We build gas panels for semiconductor tools, and each gas line needs a small dial gauge that shows both supply pressure and purge vacuum.
There is no wiring at that point, so we want a miniature high-purity compound pressure gauge that works from the gas alone.

1. Range: -0.1 to 0.2 MPa gauge on one dial.
2. Reading: scale marks every 0.01 MPa, at least 1 mm apart. Error at most 0.01 MPa at 20 °C.
3. Overload: 0.26 MPa, 130% of full scale, without moving the zero.
4. Duty: 10,000 cycles between full vacuum and full scale, indoors, at -10 to 60 °C.
5. Gases: high-purity nitrogen, argon, ammonia and silane. No rubber, solder or lubricant may touch them. Trapped gas behind the seal: at most 0.8 cm³. Helium leakage: at most 1e-9 mbar l/s.
6. Connection: 1/4 inch female metal-gasket face seal, 9/16-18 UNF, 19.05 mm across flats, nut 20.6 mm long, sealing bead 12.7 mm inside the mouth on a 7.85 mm circle. The gasket is 11.9 x 5.6 x 0.7 mm.
7. Fitting: the dial must be set upright at any thread position, and the joint must be helium tested in place.
8. Size: at most 30 mm across and 48 mm long overall. Mass at most 80 g, as only the fitting carries it.
9. Safety: gas from an internal leak must escape away from the reader.
10. Service: a gauge that drifts is replaced, not repaired.
11. Volume: 3,000 a year. Aim for a factory cost of 70 euros and at most 10,000 euros of tooling.

## Design

**Getting a clean movement out of 0.3 MPa**

The span is 0.3 MPa, of which a third is vacuum. Gas may touch only metal that suits ammonia and silane, so I take 316L for every wetted piece, with fusion welds between them. The gasket is the only loose seal.

A C-shaped Bourdon tube is the usual answer. At 10 mm radius and 250 degrees it is a flattened passage 44 mm long, closed at its far end, which is hard to purge. A flat diaphragm is cleaner, but within 30 mm it gives only a small linear travel and would need gearing. I choose an axial bellows: 12 mm outside, 8 mm inside, nine folds, 0.05 mm wall. Its mean diameter of 10 mm gives 78.5 mm², so the span yields 78.5 x 0.3 = 23.6 N.

Edge-welded discs would be softer, but they bring two welds a fold, with roots that hold gas, and they strain the cost aim. I have the bellows hydroformed from seamless tube. The price of that is a rate that scatters: I estimate 5.7 N/mm, but it could be nearer 3.6. So the bellows must not set the span alone. A flat range spring of 8.6 N/mm works beside it, and 23.6 / (5.7 + 8.6) = 1.65 mm of stroke.

With a fixed spring, a 3.6 N/mm bellows would travel 23.6 / 12.2 = 1.93 mm, an error of 17%. The spring therefore has two spiral arms with slotted tails. Turning it on its pillars alters the arms' working length, and I expect that to cover 6.9 to 13 N/mm. It is 0.6 mm hard 301 strip.

The spring also holds the bellows 0.4 mm short of its free length. The bellows then works from 0.95 mm short to 0.7 mm long, instead of 0.55 mm short to 1.1 mm long, which lowers the worst stretch over 10,000 cycles.

The closing cup reaches back inside the bellows. Without it the trapped gas would be about 0.86 cm³ at rest; with it, 0.60 cm³.

**Turning a short push into a readable sweep**

At the scale's 9.2 mm radius, a half-circle sweep puts 30 divisions 0.96 mm apart, which fails. With 270 degrees each division is 9 degrees, and even at the ticks' inner ends, on 8.1 mm, they are 1.27 mm apart. A box sets zero apart, with a short tick in its middle; without the tick, 0.02 MPa would pass between the box's sides with no mark.

On a silane line a miscount could hurt someone, and bare ticks would have to be counted from zero. So every 0.05 MPa has its engraved figure, with a minus below zero, and MPa stands at the foot of the dial. The figures are 1.2 mm high and follow the arc. Upright, -0.05 would have to fit the 3.1 mm between the pointer's tail and the long ticks, at most about 1 mm high, and the pointer would all but hide it.

A rack and pinion would need a pitch radius of 1.65 / 4.71 = 0.35 mm, and its axis would lie across the gauge. A helix on the gauge's own axis turns the push straight into rotation. Its lead is 1.65 x 360 / 270 = 2.2 mm. On a mean radius of 0.5 mm that is a slope of 35 degrees. Half the lead would halve the bellows' stroke, but the slope would fall to 19 degrees, much closer to locking.

The helix is 0.5 mm wire of 420 steel, wound soft, hardened and cemented round the spindle. A bought sapphire pin, 0.4 mm with a round nose, pushes on it dry. I estimate that it locks at a friction of 0.55 on the wire, or 0.38 if every contact is equally bad, against about 0.15 expected.

The spindle is 17-4PH, bought hard, so that no quench bows its 0.47 mm pivots. They run in two sapphire rings, one in the frame and one in the moving seat. The front jewel takes the thrust. A phosphor bronze hairspring keeps the helix on the pin, so there is no backlash between them. As the frame fits the pillars only every half turn, it is wound 150 to 330 degrees at zero, and so still at least 60 degrees at full vacuum.

**Overloads that stop short of the pivots**

Fixed stops lie 0.2 mm, or 33 degrees, past each end of the scale. Forward, the seat's flange meets the frame after 1.3 mm, which takes 1.3 x 14.3 / 78.5 = 0.237 MPa. At 0.26 MPa the stop carries only about 1.8 N. Backward, the cup meets the gland after 0.75 mm. That would need -0.137 MPa, so gas never reaches it, but handling might. A countersink in the seat stays 0.28 mm clear of the spindle's collet at the forward stop.

**A fitting that turns while the dial stands still**

The nut is captive and turns freely behind the gland's collar. The fitter sets the dial upright, holds it with a thin spanner and tightens. Left free, the dial could be carried round, as the nut rubs the collar 5.4 mm from the axis and the bead grips the gasket at only 3.9 mm. So the base's pad has two flats, 15 mm across, and the 3.1 mm between base and nut takes a 2 mm spanner. The nut is 316, silvered inside against galling. Two 1.5 mm cross holes let helium reach the joint, and a cone leads the gasket into a plain bore that centres it.

The gland is welded to the base inside a well, outside the gas. This weld carries the spanner's torque, so it goes 0.8 mm deep. On its 8.6 mm circle, at 100 MPa in shear, it yields at 3.14 x 8.6² / 2 x 0.8 x 100 = 9,300 N mm. At a friction of 0.15 the nut would have to press the collar with 9,300 / (0.15 x 5.4) = 11,500 N to drag that hard. The well also sinks the bellows into the base, which saves length. A 1.5 mm vent through the base keeps the case at room pressure and sends a leak backward.

**What 3,000 a year allows**

The tooling limit rules out press dies for the spring, dial and pointer, so all three are laser cut. The one mould is for the polycarbonate window, whose gate sits on a flat 0.4 mm deep on its hidden rim, so that the stub clears the case. Gland, cup, base, seat, pillars, frame, spindle, hub and spacer are turned. Gland and cup are electropolished singly before welding.

The case is turned from 304 tube with a wall of 0.7 to 0.8 mm. Filling the 30 mm limit round the same bore would make a stiff 2.8 mm wall that is easier to chuck, but it adds about 25 g and takes 63 g to 88 g. As nobody repairs the gauge, the case is welded on, with no thread or clamp ring. An FKM O-ring, squeezed from 1.5 to 1.2 mm, keeps dust out at the window. O-ring, gasket, jewels, pin and screws are bought.

**Order of assembly**

The nut goes on the gland before the gland is welded to the base. Then come bellows and cup, welded and leak tested. Pillars and range spring follow, and the seat, with its jewel and pin, is screwed lightly into the cup.

Spindle, helix and hairspring go into the frame as a unit. It is lowered on slack and turned on to the pillars, which winds the hairspring. I turn the range spring until the span agrees with a standard, then lock seat and screws. The dial is fitted and the pointer's hub pressed on at zero. Seal, window and spacer are loaded into the case, which slides on and is welded at its rear edge.

**Against the brief**

1. Range: met by calculation, with stops 33 degrees beyond both ends.
2. Marks: met, 1.27 mm at the closest, with zero's tick as far from the box's sides. Error: to be tested.
3. Overload: the stop engages at 0.237 MPa; that zero holds is to be tested, once the range spring has more margin.
4. Cycles and temperature: to be tested.
5. Wetted materials: met for all four gases, as every piece is bare 316L. Ammonia can attack a silvered gasket, so every gauge comes with an unplated one, whatever its line, which rules out a mix-up. Trapped gas: met, about 0.70 cm³ at the forward stop. Leakage: to be tested.
6. Connection: met, to the sizes given.
7. Upright dial: can be set at any thread position, as the nut turns freely. A spanner on the base's flats holds it there through the final tightening. Whether the weld between base and gland bears that torque is to be tested, as I don't know the load that the gasket needs. Helium access: met, by the cross holes.
8. Size: met, 26.6 mm across the base's rim and 42.7 mm long. Mass: met, 63 g.
9. Leak path: met for a small leak, through the rear vent. A torn bellows could pass more gas than a 1.5 mm vent lets out, so the case and window are to be tested for that, at 0.26 MPa and with a window that has stood in ammonia, which attacks polycarbonate. I estimate that they hold even with the vent shut: 0.26 MPa on the seal's 22.5 mm circle is 103 N, which puts about 19 MPa on the pane's thin middle and 33 MPa on the case's lip, a third and a sixth of their yield. More vents would only let more gas out.
10. Replacement: met; the welded case cannot be reopened, so span and zero are final.
11. Volume: the processes suit it. Cost and tooling: not costed, so both stay open until the pieces, the window's mould and the bellows' forming tool are quoted. Laser cutting, a single moulded piece and bought jewels serve the aim.

The weakest spot is the range spring. I estimate up to 960 MPa at the forward stop, and full-hard 301 may yield at about 965 MPa, which leaves no real margin. Before release it needs a harder temper or less stressed arms, and then an overload test at the stiffest setting. Friction on the helix needs a life test.

design.py (build123d, millimetres) builds the pieces and their assembly, and ends with product, the parts list, where each made piece names the folder of its shop programs. Its other words: bodies: what moves as one, the first standing still; joins: how the copies of a body hold; joints: a tree, each at 0 in the pose drawn; holds_by: the pair that keeps a setting, or hand, or load; loose: taken away before the rest moves; flexible: thin and springy; stops: copies that meet at the end of a range; loops: pins that close a linkage; springs: their two ends; order: each copy with the way it comes from, and how far; show: about six seconds of the product at work; stands: false if it is held, hung or bolted down; mounted: what a wall, door or bench holds; set: formed after fitting; part_of: the larger machine; yearly: how many are made in a year; spec: the ratings, loads, sizes and flows of such a product; tolerances: datums, sizes and fits that matter, by piece.

FILE: design.py
"""Miniature high-purity compound gauge, -0.1 to 0.2 MPa, on a 1/4 female face seal.

Gas stretches a bellows against a range spring. The bellows carries a cross pin, which turns the spindle by its helix.
Each piece has the gauge's axis as its z, pointing from the fitting to the dial.
"""
from math import acos, atan, cos, degrees, pi, radians, sqrt, tan

from build123d import *


# Range and motion
P_LOW, P_HIGH, P_PROOF, SWEEP = -0.1, 0.2, 0.26, 270  # MPa; degrees
LEAD, OVERRUN = 2.2, 0.2  # helix's lead; stroke from each end of the scale to its stop
TURN_LOW = SWEEP * P_LOW / (P_HIGH - P_LOW)
TURN_HIGH = TURN_LOW + SWEEP
RISE = LEAD / 360  # mm of stroke a degree
STROKE_BACK, STROKE_OUT = TURN_LOW * RISE - OVERRUN, TURN_HIGH * RISE + OVERRUN
SCALE_START = 90 + SWEEP / 2
ZERO_ANGLE = SCALE_START + TURN_LOW
SLIP, BOND, EDGE = 0.04, 0.03, 0.2  # play of spigots and of cemented seats; broken edges

# Case and window
CASE_D, DEPTH, CASE_BORE, CASE_ROUND = 26, 19, 24.4, 0.5
WAIST_D, BEZEL_L, SEAM_L, WAIST_RAMP = 25.8, 3.2, 0.8, 0.3  # between the front band and the weld seam
OPENING, LIP_T = 21.2, 0.5
RIM_D, RIM_T, RIM_ROUND = 26.6, 1.2, 0.5
CASE_L = DEPTH - RIM_T
SEAL_ID, SEAL_CORD, SEAL_GAP = 21, 1.5, 1.2  # O-ring squeezed by a fifth
WINDOW_D, WINDOW_T, PANE_D, PANE_T, DISH = 24.2, 1, 20.8, 2.2, 0.7  # rim under the seal; the pane is dished to clear the hub
GATE_FLAT = 0.4  # on the window's rim, so that the gate's stub clears the case
SPACER_ID, SPACER_H = 22.6, 1.4  # faced to suit the dial's measured height, so that the squeeze holds

# Dial and pointer
DIAL_T, DIAL_HOLE, ENGRAVE = 0.8, 4.8, 0.3
SCALE_R, ARC_W, DIVISIONS, MAJOR_EVERY = 9.2, 0.45, 30, 5
MAJOR_R, MAJOR_W, MINOR_R, MINOR_W = 7.2, 0.5, 8.1, 0.25
DIVISION = SWEEP / DIVISIONS
TICKS = [SCALE_START - k * DIVISION for k in range(DIVISIONS + 1)]
MAJORS = [a for a in TICKS[::MAJOR_EVERY] if round(a - ZERO_ANGLE)] + [ZERO_ANGLE - DIVISION, ZERO_ANGLE + DIVISION]
MINORS = [a for k, a in enumerate(TICKS) if k % MAJOR_EVERY and round(abs(a - ZERO_ANGLE)) > DIVISION] + [ZERO_ANGLE]
FIGURE_R, FIGURE_SIZE = 5.9, 1.7  # between the pointer's tail and the long ticks
FIGURES = list(zip([*TICKS[::MAJOR_EVERY], -90], ["-0.1", "-0.05", "0", "0.05", "0.1", "0.15", "0.2", "MPa"]))
DIAL_SCREW_R, DIAL_SCREW_ANGLE, DIAL_SCREW_CLEAR = 2.9, 18, 1.3
DIAL_SCREW_D, DIAL_SCREW_PITCH, DIAL_SCREW_L, DIAL_SCREW_PILOT = 1.2, 0.25, 2, 1.1
DIAL_SCREW_HEAD, DIAL_SCREW_HIGH, DIAL_SCREW_KEY = 1.8, 0.5, 0.9
POINTER_T, POINTER_EYE, POINTER_R, ROOT_W, TIP_W = 0.3, 5.2, 8.4, 1.3, 0.7
TAIL_R, TAIL_ROOT_W, TAIL_W = 4.1, 2.4, 3.5
HUB_D, HUB_H, HUB_CHAMFER, HUB_MOUTH, HUB_GAP = 4.1, 0.5, 0.3, 0.8, 0.3
HUB_NECK, HUB_SHANK, HUB_BORE, HUB_MOUTH_L, STAKE_D, STAKE_H = 2.3, 1.1, 0.46, 0.8, 3.1, 0.3

# Face seal 1/4 female, 9/16-18 UNF, centred on the gauge's axis
NUT_AF, NUT_L, HEX_L, BAND_D, BAND_L, BARREL_D = 19.05, 20.6, 11.6, 18.6, 1.2, 17.6
NUT_THREAD, NUT_PITCH, NUT_THREAD_L, NUT_BORE, NUT_BACK_BORE = 14.29, 1.411, 8.4, 12.9, 9.1  # the plain bore centres the gasket
RELIEF_D, RELIEF_L, PORT_D, PORT_Z = 14.5, 2.2, 1.5, 14.2  # thread relief and leak test ports
FUNNEL_L = 1.4  # a 30 degree cone leads the gasket out of the relief
MOUTH_TO_BEAD, BEAD_D, BEAD_H, BEAD_W, GAS_BORE = 12.7, 7.85, 0.4, 1.6, 4.6
HEAD_D, HEAD_L, COLLAR_D, COLLAR_END, NECK_D, TUBE_D, BEAD_TO_BASE = 11.4, 2.8, 12.65, 4.8, 8.9, 8.6, 11
GASKET_D, GASKET_ID, GASKET_T = 11.9, 5.6, 0.7

# Sensing element: 78.5 mm2 x 0.3 MPa / (bellows 5.7 + range spring 8.6 N/mm) = 1.65 mm, three quarters of the lead.
# The spring holds the hydroformed bellows short of its free length, so its crests see about 300 MPa at either end of the scale.
BASE_T, WELL_D, PAD_D, PAD_H, PAD_AF, VENT_D = 2, 13, 16.5, 2, 15, 1.5
BELLOWS_D, BELLOWS_ID, BELLOWS_L, BELLOWS_FREE, PLY, FOLDS, WELD_LIP_H = 12, 8, 8.6, 9, 0.05, 9, 0.3
CUP_D, CUP_DEPTH, CUP_THREAD_L, BOSS_D, BOSS_H, BOSS_AF = 6.4, 7.6, 5.5, 7.6, 0.6, 7

# Range spring: two spiral arms with slotted tails. Turning it on the pillars alters their working length, and so sets the span.
LEAF_T, LEAF_HOLE, LEAF_PRELOAD, ARM_R, ARM_W, ARM_ARC, ROOT_D, ROOT_ARC = 0.6, 5.1, 0.25, 6.5, 2, 106, 4.4, 8
TAIL_START, SLOT_W, SLOT_START, SLOT_END, CLAMP_ANGLE = 4, 1.8, 20, 126, 98

# Movement
FRAME_D, ROOF_T, ROOM_D, ROOM_H, PILLAR_D = 24.2, 1.3, 8.6, 1, 4
SCREW_R, SCREWS, SCREW_CLEAR, SINK_D, SINK_H = 10, 2, 1.7, 3.2, 1.9
SCREW_D, SCREW_PITCH, SCREW_L, SCREW_HEAD, SCREW_KEY = 1.6, 0.35, 12, 3, 1.5
SEAT_D, SEAT_PITCH, SEAT_L, SEAT_THREAD_L, SEAT_NECK, SEAT_NECK_L = 5, 0.5, 6, 2.2, 4.2, 2.6
FLANGE_D, FLANGE_AF, FLANGE_T, FLANGE_STEP = 10.4, 9, 0.45, 0.15  # the seat's flange meets the frame at the pressure stop
SEAT_SINK = 0.4  # the seat's countersink clears the spindle's collet at that stop
JEWEL_D, JEWEL_BORE, JEWEL_T, JEWEL_CUP, LEDGE_D, LEDGE_T = 2.5, 0.5, 0.6, 0.25, 2, 0.3
SPINDLE_D, PIVOT_D, PIVOT_OVER, TIP_LEAD, THRUST_D = 1.2, 0.47, 1.1, 0.15, 0.65
HUB_SEAT_L, TAPER_TIP, TAPER_L, END_SHAKE = 0.8, 0.42, 0.4, 0.3  # the front pivot runs on into the hub, 0.01 tight, and a taper leads it in
COLLET_D, COLLET_RIM_D, COLLET_RIM_T = 1.6, 2, 0.3  # the hairspring's seat on the spindle
WIRE_D, HELIX_TURN, TRACK_ANGLE = 0.5, 540, 210  # at zero the pin lies this far round from the wire's rear end
PIN_D, PIN_L, PIN_HOLE, PIN_Z, PIN_GAP = 0.4, 1.8, 0.45, 3.1, 0.07
RIBBON_T, RIBBON_W, EYE_ARC, COIL_STEP, HALF_TURNS, KNEE_R = 0.05, 0.3, 270, 0.2, 14, 0.3  # hairspring, 0.0033 N mm a radian
OUTER_LEG, PRELOAD, NOTCH_W, NOTCH_END = 2.5, 240, 1, 6.5  # its anchor, and degrees wound at zero
EYE_R = (COLLET_D + BOND + RIBBON_T) / 2
NOTCH_Y, NOTCH_H = KNEE_R + (NOTCH_W - RIBBON_T - BOND) / 2, COLLET_RIM_T + RIBBON_W
COILS = [EYE_R + (k + 1) * COIL_STEP for k in range(HALF_TURNS)]
RAMP_ARC = degrees(acos(ARM_R / SCREW_R))

# The pin's round nose bears under the wire, whose slope of 35 degrees would lock only at a friction over 0.55
HELIX_R = (PIVOT_D + BOND + WIRE_D) / 2
SLOPE = atan(LEAD / (2 * pi * HELIX_R))
NOSE_R = PIVOT_D / 2 + PIN_GAP + PIN_D / 2
PIN_DROP = max(a * RISE + sqrt((PIN_D + WIRE_D) ** 2 / 4 - HELIX_R ** 2 - NOSE_R ** 2 + 2 * HELIX_R * NOSE_R * cos(radians(a))) for a in range(45))

# Heights over the back of the base
Z_BEAD = -BEAD_TO_BASE
Z_NUT = Z_BEAD - MOUTH_TO_BEAD
Z_WINDOW = DEPTH - LIP_T - SEAL_GAP - WINDOW_T
Z_FACE = Z_WINDOW - SPACER_H
Z_DIAL = Z_FACE - DIAL_T
Z_JEWEL = Z_DIAL - LEDGE_T - JEWEL_T
Z_POINTER = Z_WINDOW + DISH - HUB_GAP - HUB_H - POINTER_T
Z_FRAME = Z_DIAL - ROOF_T - ROOM_H
Z_HAIRSPRING = Z_FRAME + COLLET_RIM_T + RIBBON_W / 2
Z_SEAT = Z_FRAME - STROKE_OUT - SEAT_L
Z_BOSS = Z_SEAT + SEAT_L - FLANGE_T - FLANGE_STEP - LEAF_T
Z_LEAF = Z_BOSS - LEAF_PRELOAD
Z_BELLOWS = Z_BOSS - BOSS_H - WELD_LIP_H - BELLOWS_L
Z_FLOOR = Z_BELLOWS - WELD_LIP_H
Z_CUP = Z_FLOOR - STROKE_BACK
Z_HELIX = Z_SEAT + PIN_Z + PIN_DROP - TRACK_ANGLE * RISE
Z_SPINDLE = Z_SEAT - PIVOT_OVER
GLAND_L, CUP_H, FOOT_H, PILLAR_H = Z_BELLOWS - Z_BEAD, Z_BOSS - Z_CUP, Z_FRAME - Z_LEAF - LEAF_T, Z_LEAF - BASE_T
NUT_SLIDE = -PAD_H - Z_NUT - NUT_L
HUB_BACK = Z_JEWEL + JEWEL_T + END_SHAKE - Z_POINTER
REAR_PIVOT_L = Z_HELIX + HELIX_TURN * RISE + WIRE_D / 2 * cos(SLOPE) - Z_SPINDLE
COLLET_Z, THRUST_Z, TAPER_Z = Z_FRAME - Z_SPINDLE, Z_JEWEL - Z_SPINDLE, Z_POINTER + HUB_BACK + HUB_SEAT_L - Z_SPINDLE

UP = (Align.CENTER, Align.CENTER, Align.MIN)
SCREW_PLACES = PolarLocations(SCREW_R, SCREWS).locations
DIAL_SCREW_PLACES = PolarLocations(DIAL_SCREW_R, 2, DIAL_SCREW_ANGLE).locations


def rod(d, z0, z1, mode=Mode.ADD):
    with Locations((0, 0, z0)):
        Cylinder(d / 2, z1 - z0, align=UP, mode=mode)


def bore(d, z0, z1):
    rod(d, z0, z1, Mode.SUBTRACT)


def flats(across, z0, z1):
    with Locations((0, across, z0), (0, -across, z0)):
        Box(across, across, z1 - z0, align=UP, mode=Mode.SUBTRACT)


def polar(r, angle):
    return Vector(r, 0).rotate(Axis.Z, angle)


def strip(r, width, first, last, mode=Mode.ADD):
    """A round-ended arc about the axis."""
    SlotArc(Edge.make_three_point_arc(*[polar(r, a) for a in (first, (first + last) / 2, last)]), width, mode=mode)


def rims(part, *places):
    """The round edges at these (diameter, height)."""
    return [e for e in part.edges().filter_by(GeomType.CIRCLE) for d, z in places if abs(2 * e.radius - d) + abs(e.arc_center.Z - z) < 1e-4]


def radial(angle, z):
    """A place on the axis whose own z points outward."""
    return Pos(0, 0, z) * Rot(0, 0, angle) * Rot(0, 90, 0)


def ring(outside, inside, height):
    with BuildPart() as part:
        rod(outside, 0, height)
        bore(inside, 0, height)
    return part.part


def socket_screw(d, length, head, high, key):
    with BuildPart() as screw:
        rod(head, 0, high)
        fillet(rims(screw, (head, high)), head / 10)
        rod(d, -length, 0)
        with BuildSketch(Plane.XY.offset(high)):
            RegularPolygon(key / 2, 6, major_radius=False)
        extrude(amount=-0.7 * high, mode=Mode.SUBTRACT)
    return screw.part


def make_case():
    with BuildPart() as case:
        rod(CASE_D, 0, CASE_L)
        fillet(rims(case, (CASE_D, CASE_L)), CASE_ROUND)
        with BuildSketch(Plane.XZ):
            Polygon((CASE_D / 2, SEAM_L), (CASE_D / 2, CASE_L - BEZEL_L), (WAIST_D / 2, CASE_L - BEZEL_L - WAIST_RAMP), (WAIST_D / 2, SEAM_L + WAIST_RAMP), align=None)
        revolve(axis=Axis.Z, mode=Mode.SUBTRACT)
        bore(CASE_BORE, 0, CASE_L - LIP_T)
        bore(OPENING, 0, CASE_L)
        chamfer(rims(case, (OPENING, CASE_L)), EDGE / 2)
    return case.part


def make_base():
    with BuildPart() as base:
        rod(RIM_D, 0, RIM_T)
        fillet(rims(base, (RIM_D, 0)), RIM_ROUND)
        fillet(rims(base, (RIM_D, RIM_T)), (RIM_D - CASE_D) / 2)
        rod(CASE_BORE - SLIP, RIM_T, BASE_T)  # centres the case
        rod(PAD_D, -PAD_H, 0)
        bore(WELL_D, Z_FLOOR, BASE_T)  # room for the bellows' length
        chamfer(rims(base, (PAD_D, -PAD_H)), EDGE)
        flats(PAD_AF, -PAD_H, 0)  # a thin spanner holds the dial upright here while the nut is tightened
        bore(TUBE_D, -PAD_H, BASE_T)
        with Locations(*SCREW_PLACES):
            bore(SCREW_D, 0, BASE_T)
        with Locations((0, -SCREW_R)):
            bore(VENT_D, 0, BASE_T)
    return base.part


def make_gland():
    with BuildPart() as gland:
        with BuildSketch(Plane.XZ):
            with BuildLine():
                bead = ThreePointArc(((BEAD_D - BEAD_W) / 2, BEAD_H), (BEAD_D / 2, 0), ((BEAD_D + BEAD_W) / 2, BEAD_H))
                Line(bead @ 1, bead @ 0)
            make_face()
        revolve(axis=Axis.Z)
        rod(HEAD_D, BEAD_H, HEAD_L)
        rod(COLLAR_D, HEAD_L, COLLAR_END)
        rod(NECK_D, COLLAR_END, BEAD_TO_BASE - PAD_H)
        rod(TUBE_D - SLIP, COLLAR_END, GLAND_L)
        chamfer(rims(gland, (HEAD_D, BEAD_H), (COLLAR_D, HEAD_L), (COLLAR_D, COLLAR_END)), EDGE)
        bore(GAS_BORE, 0, GLAND_L)
        bore(BELLOWS_ID, GLAND_L - WELD_LIP_H, GLAND_L)  # leaves a thin lip for the bellows' neck
    return gland.part


def make_nut():
    corner = NUT_AF / 2 / cos(radians(30))
    bevel = (corner - BAND_D / 2) * tan(radians(30))
    with BuildPart() as nut:
        with BuildSketch():
            RegularPolygon(corner, 6)
        extrude(amount=HEX_L)
        with BuildSketch(Plane.XZ):
            Polygon((0, 0), (BAND_D / 2, 0), (2 * corner - BAND_D / 2, 2 * bevel), (2 * corner - BAND_D / 2, HEX_L - 2 * bevel), (BAND_D / 2, HEX_L), (0, HEX_L), align=None)
        revolve(axis=Axis.Z, mode=Mode.INTERSECT)
        rod(BAND_D, HEX_L, HEX_L + BAND_L)
        rod(BARREL_D, HEX_L, NUT_L)  # runs on to the standard's length behind the case
        bore(NUT_BACK_BORE, 0, NUT_L)
        bore(NUT_BORE, 0, MOUTH_TO_BEAD + COLLAR_END)
        bore(NUT_THREAD, 0, NUT_THREAD_L)
        bore(RELIEF_D, NUT_THREAD_L, NUT_THREAD_L + RELIEF_L)
        with Locations((0, 0, NUT_THREAD_L + RELIEF_L)):
            Cone(RELIEF_D / 2, NUT_BORE / 2, FUNNEL_L, align=UP, mode=Mode.SUBTRACT)
        chamfer(rims(nut, (BARREL_D, NUT_L)), 2 * EDGE)
        chamfer(rims(nut, (BAND_D, HEX_L + BAND_L), (NUT_THREAD, 0), (NUT_BACK_BORE, MOUTH_TO_BEAD + COLLAR_END)), EDGE)
        with Locations(radial(90, PORT_Z)):
            bore(PORT_D, -NUT_AF, NUT_AF)
    return nut.part


def make_bellows():
    return ring(BELLOWS_D, BELLOWS_ID, BELLOWS_L)  # the envelope of its folds


def make_closing_cup():
    lip = CUP_H - BOSS_H
    with BuildPart() as cup:
        rod(CUP_D, 0, CUP_H)  # keeps the dead volume small; its end is the vacuum stop
        chamfer(rims(cup, (CUP_D, 0)), 2 * EDGE)
        rod(TUBE_D, lip - WELD_LIP_H, lip)  # no wider than the weld, so no crevice is left
        rod(BOSS_D, lip, CUP_H)
        flats(BOSS_AF, lip, CUP_H)  # held while the seat is tightened, so that the bellows isn't twisted
        bore(SEAT_D - SEAT_PITCH, CUP_H - CUP_DEPTH, CUP_H)
        bore(SEAT_D, CUP_H - CUP_THREAD_L, CUP_H)
    return cup.part


def make_seat():
    under = SEAT_L - FLANGE_T
    with BuildPart() as seat:
        rod(SEAT_D, 0, SEAT_THREAD_L)
        chamfer(rims(seat, (SEAT_D, 0)), EDGE)
        rod(SEAT_NECK, 0, SEAT_L)
        rod(SEAT_D, SEAT_THREAD_L + SEAT_NECK_L, SEAT_L)  # centres the range spring
        rod(BOSS_D, under - FLANGE_STEP, SEAT_L)  # clamps it on the cup
        rod(FLANGE_D, under, SEAT_L)
        flats(FLANGE_AF, under, SEAT_L)
        bore(LEDGE_D, 0, SEAT_L)
        chamfer(rims(seat, (LEDGE_D, SEAT_L)), SEAT_SINK)
        bore(JEWEL_D + BOND, 0, JEWEL_T)
        with Locations(radial(0, PIN_Z)):
            bore(PIN_HOLE, 0, SEAT_D)
    return seat.part


def make_range_spring():
    root, gap = -RAMP_ARC - ARM_ARC, ARM_R - (ARM_W + BOSS_D) / 2
    foot, knee = polar(ARM_R, -RAMP_ARC), polar(SCREW_R, 0)
    with BuildSketch() as arm:
        with Locations((foot + knee) / 2):
            SlotCenterToCenter((knee - foot).length, ARM_W, rotation=90 - RAMP_ARC)
        strip(SCREW_R, PILLAR_D, TAIL_START, SLOT_END)
        fillet(arm.vertices().sort_by(Axis.Y)[2:4], ARM_W / 2)
        strip(ARM_R, ARM_W, root, -RAMP_ARC)
        with Locations(polar(ARM_R + (ARM_W - ROOT_D) / 2, root)):
            Circle(ROOT_D / 2)
        Circle(BOSS_D / 2)
        fillet(arm.vertices().sort_by_distance((-BOSS_D / 2, 0))[0], ARM_W / 2)
        strip((BOSS_D + gap) / 2, gap, root + ROOT_ARC, -RAMP_ARC, Mode.SUBTRACT)
        strip(SCREW_R, SLOT_W, SLOT_START, SLOT_END, Mode.SUBTRACT)
    with BuildPart() as spring:
        with BuildSketch():
            with PolarLocations(0, SCREWS):
                add(arm.sketch)
            Circle(LEAF_HOLE / 2, mode=Mode.SUBTRACT)
        extrude(amount=LEAF_T)
    return spring.part


def make_pillar():
    return ring(PILLAR_D, SCREW_CLEAR, PILLAR_H)


def make_helix():
    with BuildPart() as helix:
        with BuildLine():
            path = Helix(LEAD, HELIX_TURN * RISE, HELIX_R)
        with BuildSketch(Plane(path @ 0, z_dir=path % 0)):
            Circle(WIRE_D / 2)
        sweep(is_frenet=True)
    return helix.part


def make_frame():
    top = ROOM_H + ROOF_T
    with BuildPart() as frame:
        rod(FRAME_D, 0, top)
        chamfer(rims(frame, (FRAME_D, top)), EDGE)
        bore(ROOM_D, 0, ROOM_H)
        bore(LEDGE_D, 0, top)
        bore(JEWEL_D + BOND, 0, top - LEDGE_T)  # the ledge backs the jewel against the thrust
        with Locations(*SCREW_PLACES):
            rod(PILLAR_D, -FOOT_H, 0)  # clamps the range spring's tail on the pillar
            bore(SCREW_CLEAR, -FOOT_H, top)
            bore(SINK_D, top - SINK_H, top)
        with Locations(*DIAL_SCREW_PLACES):
            bore(DIAL_SCREW_PILOT, 0, top)
        with BuildSketch(Plane.XY.rotated((0, 0, ZERO_ANGLE))):  # open notch, whose floor and wall set the hairspring's leg
            with Locations((NOTCH_END / 2, NOTCH_Y)):
                SlotCenterToCenter(NOTCH_END, NOTCH_W)
        extrude(amount=NOTCH_H, mode=Mode.SUBTRACT)
    return frame.part


def make_spindle():
    with BuildPart() as spindle:
        rod(PIVOT_D, 0, TAPER_Z)
        chamfer(rims(spindle, (PIVOT_D, 0)), TIP_LEAD)
        rod(SPINDLE_D, REAR_PIVOT_L, COLLET_Z)
        rod(COLLET_RIM_D, COLLET_Z, COLLET_Z + COLLET_RIM_T)
        rod(COLLET_D, COLLET_Z, THRUST_Z)
        chamfer(rims(spindle, (COLLET_D, THRUST_Z)), (COLLET_D - THRUST_D) / 2)
        with Locations((0, 0, TAPER_Z)):
            Cone(PIVOT_D / 2, TAPER_TIP / 2, TAPER_L, align=UP)
    return spindle.part


def make_hairspring():
    with BuildPart() as spring:
        with BuildLine():
            run = eye = CenterArc((0, 0), EYE_R, -EYE_ARC, EYE_ARC)
            for r, angle in [*[(r, 180) for r in COILS], (KNEE_R, -90)]:
                run = JernArc(run @ 1, run % 1, r, angle)
            Line(run @ 1, run @ 1 + (OUTER_LEG, 0))
        with BuildSketch(Plane(eye @ 0, x_dir=eye @ 0, z_dir=eye % 0)):
            Rectangle(RIBBON_T, RIBBON_W)
        sweep()
    return spring.part


def make_dial():
    with BuildPart() as dial:
        with BuildSketch():
            Circle(WINDOW_D / 2)
            Circle(DIAL_HOLE / 2, mode=Mode.SUBTRACT)
            SlotCenterToCenter(2 * DIAL_SCREW_R, DIAL_SCREW_CLEAR, rotation=DIAL_SCREW_ANGLE, mode=Mode.SUBTRACT)
        extrude(amount=DIAL_T)
        with BuildSketch(Plane.XY.offset(DIAL_T)):
            for r, first, angle in (SCALE_R - ARC_W / 2, SCALE_START, -SWEEP), (MAJOR_R + ARC_W / 2, ZERO_ANGLE + DIVISION, -2 * DIVISION):
                with BuildLine():  # the scale's arc, and the floor of the zero box
                    CenterArc((0, 0), r, first, angle)
                trace(line_width=ARC_W)
            for angles, r, width in (MAJORS, MAJOR_R, MAJOR_W), (MINORS, MINOR_R, MINOR_W):
                with Locations(*[Rot(0, 0, a) * Pos(r, 0) for a in angles]):
                    Rectangle(SCALE_R - r, width, align=(Align.MIN, Align.CENTER))
            Circle(SCALE_R, mode=Mode.INTERSECT)
            for angle, figure in FIGURES:  # along the arc, and never upside down
                with Locations(Rot(0, 0, angle) * Pos(FIGURE_R, 0) * Rot(0, 0, -90 if 0 <= angle <= 180 else 90)):
                    Text(figure, FIGURE_SIZE, font_style=FontStyle.BOLD, align=(Align.CENTER, Align.CENTER))
        extrude(amount=-ENGRAVE, mode=Mode.SUBTRACT)
    return dial.part


def make_pointer():
    tip = POINTER_R - TIP_W / 2
    with BuildPart() as pointer:
        with BuildSketch():
            Polygon((0, TAIL_ROOT_W / 2), (-TAIL_R, TAIL_W / 2), (-TAIL_R, -TAIL_W / 2), (0, -TAIL_ROOT_W / 2), align=None)
            Circle(TAIL_R, mode=Mode.INTERSECT)
            Circle(POINTER_EYE / 2)
            Polygon((0, -ROOT_W / 2), (tip, -TIP_W / 2), (tip, TIP_W / 2), (0, ROOT_W / 2), align=None)
            with Locations((tip, 0)):
                Circle(TIP_W / 2)
            Circle(HUB_NECK / 2, mode=Mode.SUBTRACT)
        extrude(amount=POINTER_T)
    return pointer.part


def make_hub(stake_d=STAKE_D, stake_h=STAKE_H):
    top = POINTER_T + HUB_H
    with BuildPart() as hub:
        rod(HUB_D, POINTER_T, top)
        chamfer(rims(hub, (HUB_D, top)), HUB_CHAMFER)
        rod(HUB_NECK, 0, POINTER_T)
        rod(stake_d, -stake_h, 0)  # the neck's end, staked over the pointer
        rod(HUB_SHANK, HUB_BACK, 0)
        bore(HUB_BORE, HUB_BACK, top)
        bore(HUB_MOUTH, top - HUB_MOUTH_L, top)
    return hub.part


def make_spacer():
    return ring(WINDOW_D, SPACER_ID, SPACER_H)


def make_window():
    with BuildPart() as window:
        with BuildSketch(Plane.XZ):
            with BuildLine():
                dish = TangentArc((0, DISH), (PANE_D / 2, 0), tangent=(1, 0))
                Polyline(dish @ 1, (WINDOW_D / 2, 0), (WINDOW_D / 2, WINDOW_T), (PANE_D / 2, WINDOW_T), (PANE_D / 2, PANE_T), (0, PANE_T), dish @ 0)
            make_face()
        revolve(axis=Axis.Z)
        split(bisect_by=Plane.YZ.offset(WINDOW_D / 2 - GATE_FLAT), keep=Keep.BOTTOM)
    return window.part


def make_window_seal():
    with BuildPart() as seal:
        Torus((SEAL_ID + SEAL_CORD) / 2, SEAL_CORD / 2)
    return seal.part


def make_gasket():
    return ring(GASKET_D, GASKET_ID, GASKET_T)


def make_jewel():
    with BuildPart() as jewel:
        rod(JEWEL_D, 0, JEWEL_T)
        bore(JEWEL_BORE, 0, JEWEL_T)
        chamfer(rims(jewel, (JEWEL_BORE, JEWEL_T)), JEWEL_CUP)  # leads the rear pivot in
    return jewel.part


def make_cross_pin():
    with BuildPart() as pin:
        Sphere(PIN_D / 2, arc_size2=0, align=(Align.CENTER, Align.CENTER, Align.MAX))
        rod(PIN_D, 0, PIN_L - PIN_D / 2)
    return pin.part


def make_frame_screw():
    return socket_screw(SCREW_D, SCREW_L, SCREW_HEAD, SCREW_D, SCREW_KEY)


def make_dial_screw():
    return socket_screw(DIAL_SCREW_D, DIAL_SCREW_L, DIAL_SCREW_HEAD, DIAL_SCREW_HIGH, DIAL_SCREW_KEY)


def at(z, angle=0):
    return Location((0, DEPTH - z, RIM_D / 2), (90, 0, angle))


def point(z, x=0, y=0, angle=0):
    return list((at(z, angle) * Pos(x, y)).position)


if __name__ == "__main__":
    jewel, pillar, frame_screw, dial_screw = make_jewel(), make_pillar(), make_frame_screw(), make_dial_screw()
    assembly = Compound(children=[
        at(0) * make_base(),  # Base-1
        at(Z_BEAD) * make_gland(),  # Gland-1
        at(Z_NUT) * make_nut(),  # Nut-1
        at(Z_BEAD - GASKET_T) * make_gasket(),  # Gasket-1
        at(Z_BELLOWS) * make_bellows(),  # Bellows-1
        at(Z_CUP) * make_closing_cup(),  # Closing cup-1
        *[at(BASE_T) * place * pillar for place in SCREW_PLACES],  # Pillar
        at(Z_LEAF, -CLAMP_ANGLE) * make_range_spring(),  # Range spring-1
        at(Z_SEAT) * make_seat(),  # Seat-1
        at(Z_SEAT) * jewel,  # Jewel-1
        at(Z_SEAT) * radial(0, PIN_Z) * Pos(0, 0, NOSE_R) * make_cross_pin(),  # Cross pin-1
        at(Z_FRAME) * make_frame(),  # Frame-1
        at(Z_JEWEL) * jewel,  # Jewel-2
        *[at(Z_DIAL - SINK_H) * place * frame_screw for place in SCREW_PLACES],  # Frame screw
        at(Z_SPINDLE) * make_spindle(),  # Spindle-1
        at(Z_HELIX, -TRACK_ANGLE) * make_helix(),  # Helix-1
        at(Z_HAIRSPRING, ZERO_ANGLE) * make_hairspring(),  # Hairspring-1
        at(Z_DIAL) * make_dial(),  # Dial-1
        *[at(Z_FACE) * place * dial_screw for place in DIAL_SCREW_PLACES],  # Dial screw
        at(Z_POINTER, ZERO_ANGLE) * make_pointer(),  # Pointer-1
        at(Z_POINTER) * make_hub(),  # Hub-1
        at(Z_FACE) * make_spacer(),  # Spacer-1
        at(Z_WINDOW) * make_window(),  # Window-1
        at(DEPTH - LIP_T - SEAL_GAP / 2) * make_window_seal(),  # Window seal-1
        at(RIM_T) * make_case(),  # Case-1
    ])

FRONT, BACK = [0, -1, 0], [0, 1, 0]
LEG_END = COILS[-1] + KNEE_R + OUTER_LEG
WETTED = ["Gasket-1", "Gland-1", "Bellows-1", "Closing cup-1"]
product = {
    "name": "High-purity compound pressure gauge, -0.1 to 0.2 MPa, 1/4 female face seal",
    "yearly": 3000,
    "pieces": {
        "Base": {"folder": "base", "material": "stainless steel 316L", "finish": "polished stainless steel"},
        "Gland": {"folder": "gland", "material": "stainless steel 316L", "finish": "polished stainless steel"},
        "Nut": {"folder": "nut", "material": "stainless steel 316", "finish": "stainless steel", "inside": "silver",
                "threads": [{"male": False, "d": NUT_THREAD, "pitch": NUT_PITCH, "from": [0, 0, 0], "to": [0, 0, NUT_THREAD_L]}]},
        "Bellows": {"folder": "bellows", "material": "stainless steel 316L", "finish": "stainless steel"},  # left hard from forming, which stretches its crests by half
        "Closing cup": {"folder": "closing_cup", "material": "stainless steel 316L", "finish": "polished stainless steel",
                        "threads": [{"male": False, "d": SEAT_D, "pitch": SEAT_PITCH, "from": [0, 0, CUP_H], "to": [0, 0, CUP_H - CUP_THREAD_L]}]},
        "Seat": {"folder": "seat", "material": "brass C360", "finish": "brass",
                 "threads": [{"male": True, "d": SEAT_D, "pitch": SEAT_PITCH, "from": [0, 0, 0], "to": [0, 0, SEAT_THREAD_L]}]},
        "Range spring": {"folder": "range_spring", "material": "stainless spring steel 301", "finish": "stainless steel", "flexible": True},
        "Pillar": {"folder": "pillar", "material": "brass C360", "finish": "brass"},
        "Helix": {"folder": "helix", "material": "stainless steel 420", "finish": "polished stainless steel"},
        "Frame": {"folder": "frame", "material": "brass C360", "finish": "blackened brass"},
        "Spindle": {"folder": "spindle", "material": "stainless steel 17-4PH", "finish": "stainless steel"},
        "Hairspring": {"folder": "hairspring", "material": "phosphor bronze", "finish": "bronze", "flexible": True},
        "Dial": {"folder": "dial", "material": "aluminium 5052-H32", "finish": "white paint", "inside": "black paint"},
        "Pointer": {"folder": "pointer", "material": "aluminium 5052-H32", "finish": "dark grey paint"},
        "Hub": {"folder": "hub", "material": "nickel silver", "finish": "nickel", "set": True},
        "Spacer": {"folder": "spacer", "material": "aluminium 6061-T6", "finish": "black anodised"},
        "Window": {"folder": "window", "material": "PC", "finish": "clear"},
        "Case": {"folder": "case", "material": "stainless steel 304", "finish": "polished stainless steel"},
        "Window seal": {"bought": "ORING 21x1.5", "material": "rubber FKM", "finish": "black rubber"},
        "Gasket": {"bought": "metal seal gasket 1/4 face seal, unplated", "material": "stainless steel 316L", "finish": "stainless steel", "grams": 0.48},  # ammonia can attack silver
        "Jewel": {"bought": "olive-hole ring jewel 0.5 x 2.5 x 0.6, one side cupped", "material": "sapphire", "finish": "clear", "grams": 0.01},
        "Cross pin": {"bought": "jewel pin 0.4 x 1.8, one end radiused and polished", "material": "sapphire", "finish": "clear", "grams": 0.001},
        "Frame screw": {"bought": "ISO4762 M1.6x12", "material": "stainless steel 304", "finish": "stainless steel"},
        "Dial screw": {"bought": "thread-forming screw M1.2 x 2, low head 1.8, hexagon socket 0.9", "material": "stainless steel 304", "finish": "stainless steel", "grams": 0.03,
                       "threads": [{"male": True, "d": DIAL_SCREW_D, "pitch": -DIAL_SCREW_PITCH, "from": [0, 0, 0], "to": [0, 0, -DIAL_SCREW_L]}]},
    },
    "tolerances": {  # the hub's press fit
        "Spindle": {"features": [{"at": [PIVOT_D / 2, 0, TAPER_Z - HUB_SEAT_L / 2], "size": "js7"}]},
        "Hub": {"features": [{"at": [HUB_BORE / 2, 0, HUB_BACK + HUB_SEAT_L / 2], "size": "JS7"}]},
    },
    "bodies": {
        "body": ["Base-1"],
        "cup": ["Closing cup-1", "Seat-1", "Cross pin-1", "Jewel-1"],
        "spindle": ["Spindle-1", "Helix-1", "Hub-1", "Pointer-1"],
        "nut": ["Nut-1"],
        "gasket": ["Gasket-1"],
    },
    "joins": [
        ["Gland-1", "Base-1", "weld"],  # in the well, outside the gas, 0.8 deep to bear the spanner's torque; all welds are by laser under argon
        ["Bellows-1", "Gland-1", "weld"],  # at its neck, through the bore; the other neck is welded gas-tight to the cup's lip, which only springs says
        ["Case-1", "Base-1", "weld"],  # pulsed, with the case in a copper chill
        ["Jewel-1", "Seat-1", "glue"],
        ["Jewel-2", "Frame-1", "glue"],
        ["Cross pin-1", "Seat-1", "glue"],  # from outside, with its nose against a gauge that stands in the jewel
        ["Helix-1", "Spindle-1", "glue"],  # up against the shoulder, along its front third of a turn, which the pin never reaches
        ["Hairspring-1", "Frame-1", "glue"],  # its eye is cemented round the spindle's collet, which only springs says
        ["Hub-1", "Pointer-1", "stake"],
        ["Hub-1", "Spindle-1", "press"],  # at zero, with a fork under the collet, down to the press's stop, which sets the end shake
        ["Seat-1", "Closing cup-1", "glue"],  # slow thread locker, which cures once the span is set
        *[[f"Frame screw-{k + 1}", "Base-1", "glue"] for k in range(SCREWS)],  # thread locker
    ],
    "joints": [
        {"name": "stroke", "type": "slide", "on": "body", "moves": "cup", "at": point(Z_BOSS), "axis": FRONT, "range": [STROKE_BACK, STROKE_OUT], "holds_by": "load"},  # no slideway: range spring and bellows guide the cup and keep it from turning
        {"name": "pointer", "type": "screw", "on": "cup", "moves": "spindle", "at": point(Z_SEAT + PIN_Z), "axis": BACK, "pitch": LEAD, "range": [STROKE_BACK / RISE, STROKE_OUT / RISE], "holds_by": "load"},  # the hairspring keeps the helix on the pin; sapphire on hardened, polished steel runs dry, at a friction of about 0.15
        {"name": "swivel", "type": "turn-slide", "on": "body", "moves": "nut", "at": point(Z_BEAD + COLLAR_END), "axis": FRONT, "range": [0, NUT_SLIDE], "holds_by": "hand"},
        {"name": "renew", "type": "slide", "on": "body", "moves": "gasket", "at": point(Z_BEAD), "axis": BACK, "range": [0, NUT_L], "loose": True},
    ],
    "stops": [
        {"joint": "stroke", "at": STROKE_BACK, "between": ["Closing cup-1", "Gland-1"]},
        {"joint": "stroke", "at": STROKE_OUT, "between": ["Seat-1", "Frame-1"]},
        {"joint": "swivel.slide", "at": 0, "between": ["Nut-1", "Gland-1"]},
        {"joint": "swivel.slide", "at": NUT_SLIDE, "between": ["Nut-1", "Base-1"]},
    ],
    "loops": [{"between": ["spindle", "body"], "at": point(Z_JEWEL), "type": "ball"}],  # the front jewel, which takes the thrust
    "springs": [
        {"copy": "Bellows-1", "from": ["body", point(Z_BELLOWS)], "to": ["cup", point(Z_BELLOWS + BELLOWS_L)]},
        {"copy": "Range spring-1", "from": ["body", point(Z_BOSS, SCREW_R)], "to": ["cup", point(Z_BOSS)]},  # drawn flat: as fitted, the cup lifts its hub by the preload, and the seat clamps it there
        {"copy": "Hairspring-1", "from": ["body", point(Z_HAIRSPRING, LEG_END, KNEE_R, ZERO_ANGLE)], "to": ["spindle", point(Z_HAIRSPRING, EYE_R, 0, ZERO_ANGLE - EYE_ARC)]},
    ],
    "order": [
        {"put": ["Gland-1"]},
        *[{"put": [copy], "from": FRONT, "travel": 30} for copy in ("Nut-1", "Base-1", "Bellows-1", "Closing cup-1", "Pillar-1", "Pillar-2", "Range spring-1")],
        {"group": "follower", "steps": [{"put": ["Seat-1"]}, {"put": ["Jewel-1"], "from": BACK, "travel": 5}, {"put": ["Cross pin-1"], "from": [1, 0, 0], "travel": 6}]},
        {"put": ["@follower"], "from": FRONT, "travel": 10},
        {"group": "arbor", "steps": [{"put": ["Spindle-1"]}, {"put": ["Helix-1"], "from": BACK, "travel": 8}, {"put": ["Hairspring-1"], "from": FRONT, "travel": 6}]},
        {"group": "movement", "steps": [{"put": ["Frame-1"]}, {"put": ["Jewel-2"], "from": BACK, "travel": 6}, {"put": ["@arbor"], "from": BACK, "travel": 8}]},
        {"put": ["@movement"], "from": FRONT, "travel": 15},  # goes on slack; the frame is then turned on to the pillars, which winds the hairspring by 150 to 330 degrees
        {"put": [f"Frame screw-{k + 1}" for k in range(SCREWS)], "from": FRONT, "travel": 20},  # these and the seat are tightened once the range spring is turned to give the span
        {"put": ["Dial-1"], "from": FRONT, "travel": 5},
        {"put": ["Dial screw-1", "Dial screw-2"], "from": FRONT, "travel": 5},
        {"group": "hand", "steps": [{"put": ["Pointer-1"]}, {"put": ["Hub-1"], "from": FRONT, "travel": 4}]},
        {"put": ["@hand"], "from": FRONT, "travel": 5},
        {"group": "cover", "steps": [{"put": ["Case-1"]}, *[{"put": [copy], "from": BACK, "travel": 20} for copy in ("Window seal-1", "Window-1", "Spacer-1")]]},
        {"put": ["@cover"], "from": FRONT, "travel": 20},
        {"put": ["Gasket-1"], "from": BACK, "travel": 15},
    ],
    "show": [
        {"move": {"swivel.turn": 60}, "seconds": 0.8},
        {"move": {"stroke": TURN_LOW * RISE}, "seconds": 1.2},
        {"move": {"stroke": TURN_HIGH * RISE}, "seconds": 2.5},
        {"move": {"stroke": 0}, "seconds": 1.5},
    ],
    "stands": False,
    "mounted": ["Gland-1"],  # the nut clamps it to the panel's male end
    "part_of": "gas panel",
    "spec": {
        "mates": [["Nut-1", "face seal 1/4 female", point(Z_BEAD), BACK]],
        "wetted": WETTED, "vacuum": WETTED[1:], "meets": ["N2", "Ar", "NH3", "SiH4"], "bar": 10 * P_HIGH, "mbar": 1, "range_c": [-10, 60],
        "size": [RIM_D, DEPTH - Z_NUT, RIM_D], "grams": 63,
        "flows": [{"of": "nitrogen", "bar": 10 * P_HIGH, "in": point(Z_BEAD + 1), "out": point(Z_BELLOWS + BELLOWS_L / 2, (CUP_D + BELLOWS_ID) / 4)}],  # a dead end, with no outlet
        "loads": [{"in": "Bellows-1", "bar": 10 * P_PROOF}],
        "work": [{"drive": "stroke", "by": "fluid", "out": "pointer", "travel": SWEEP}],
    },
}
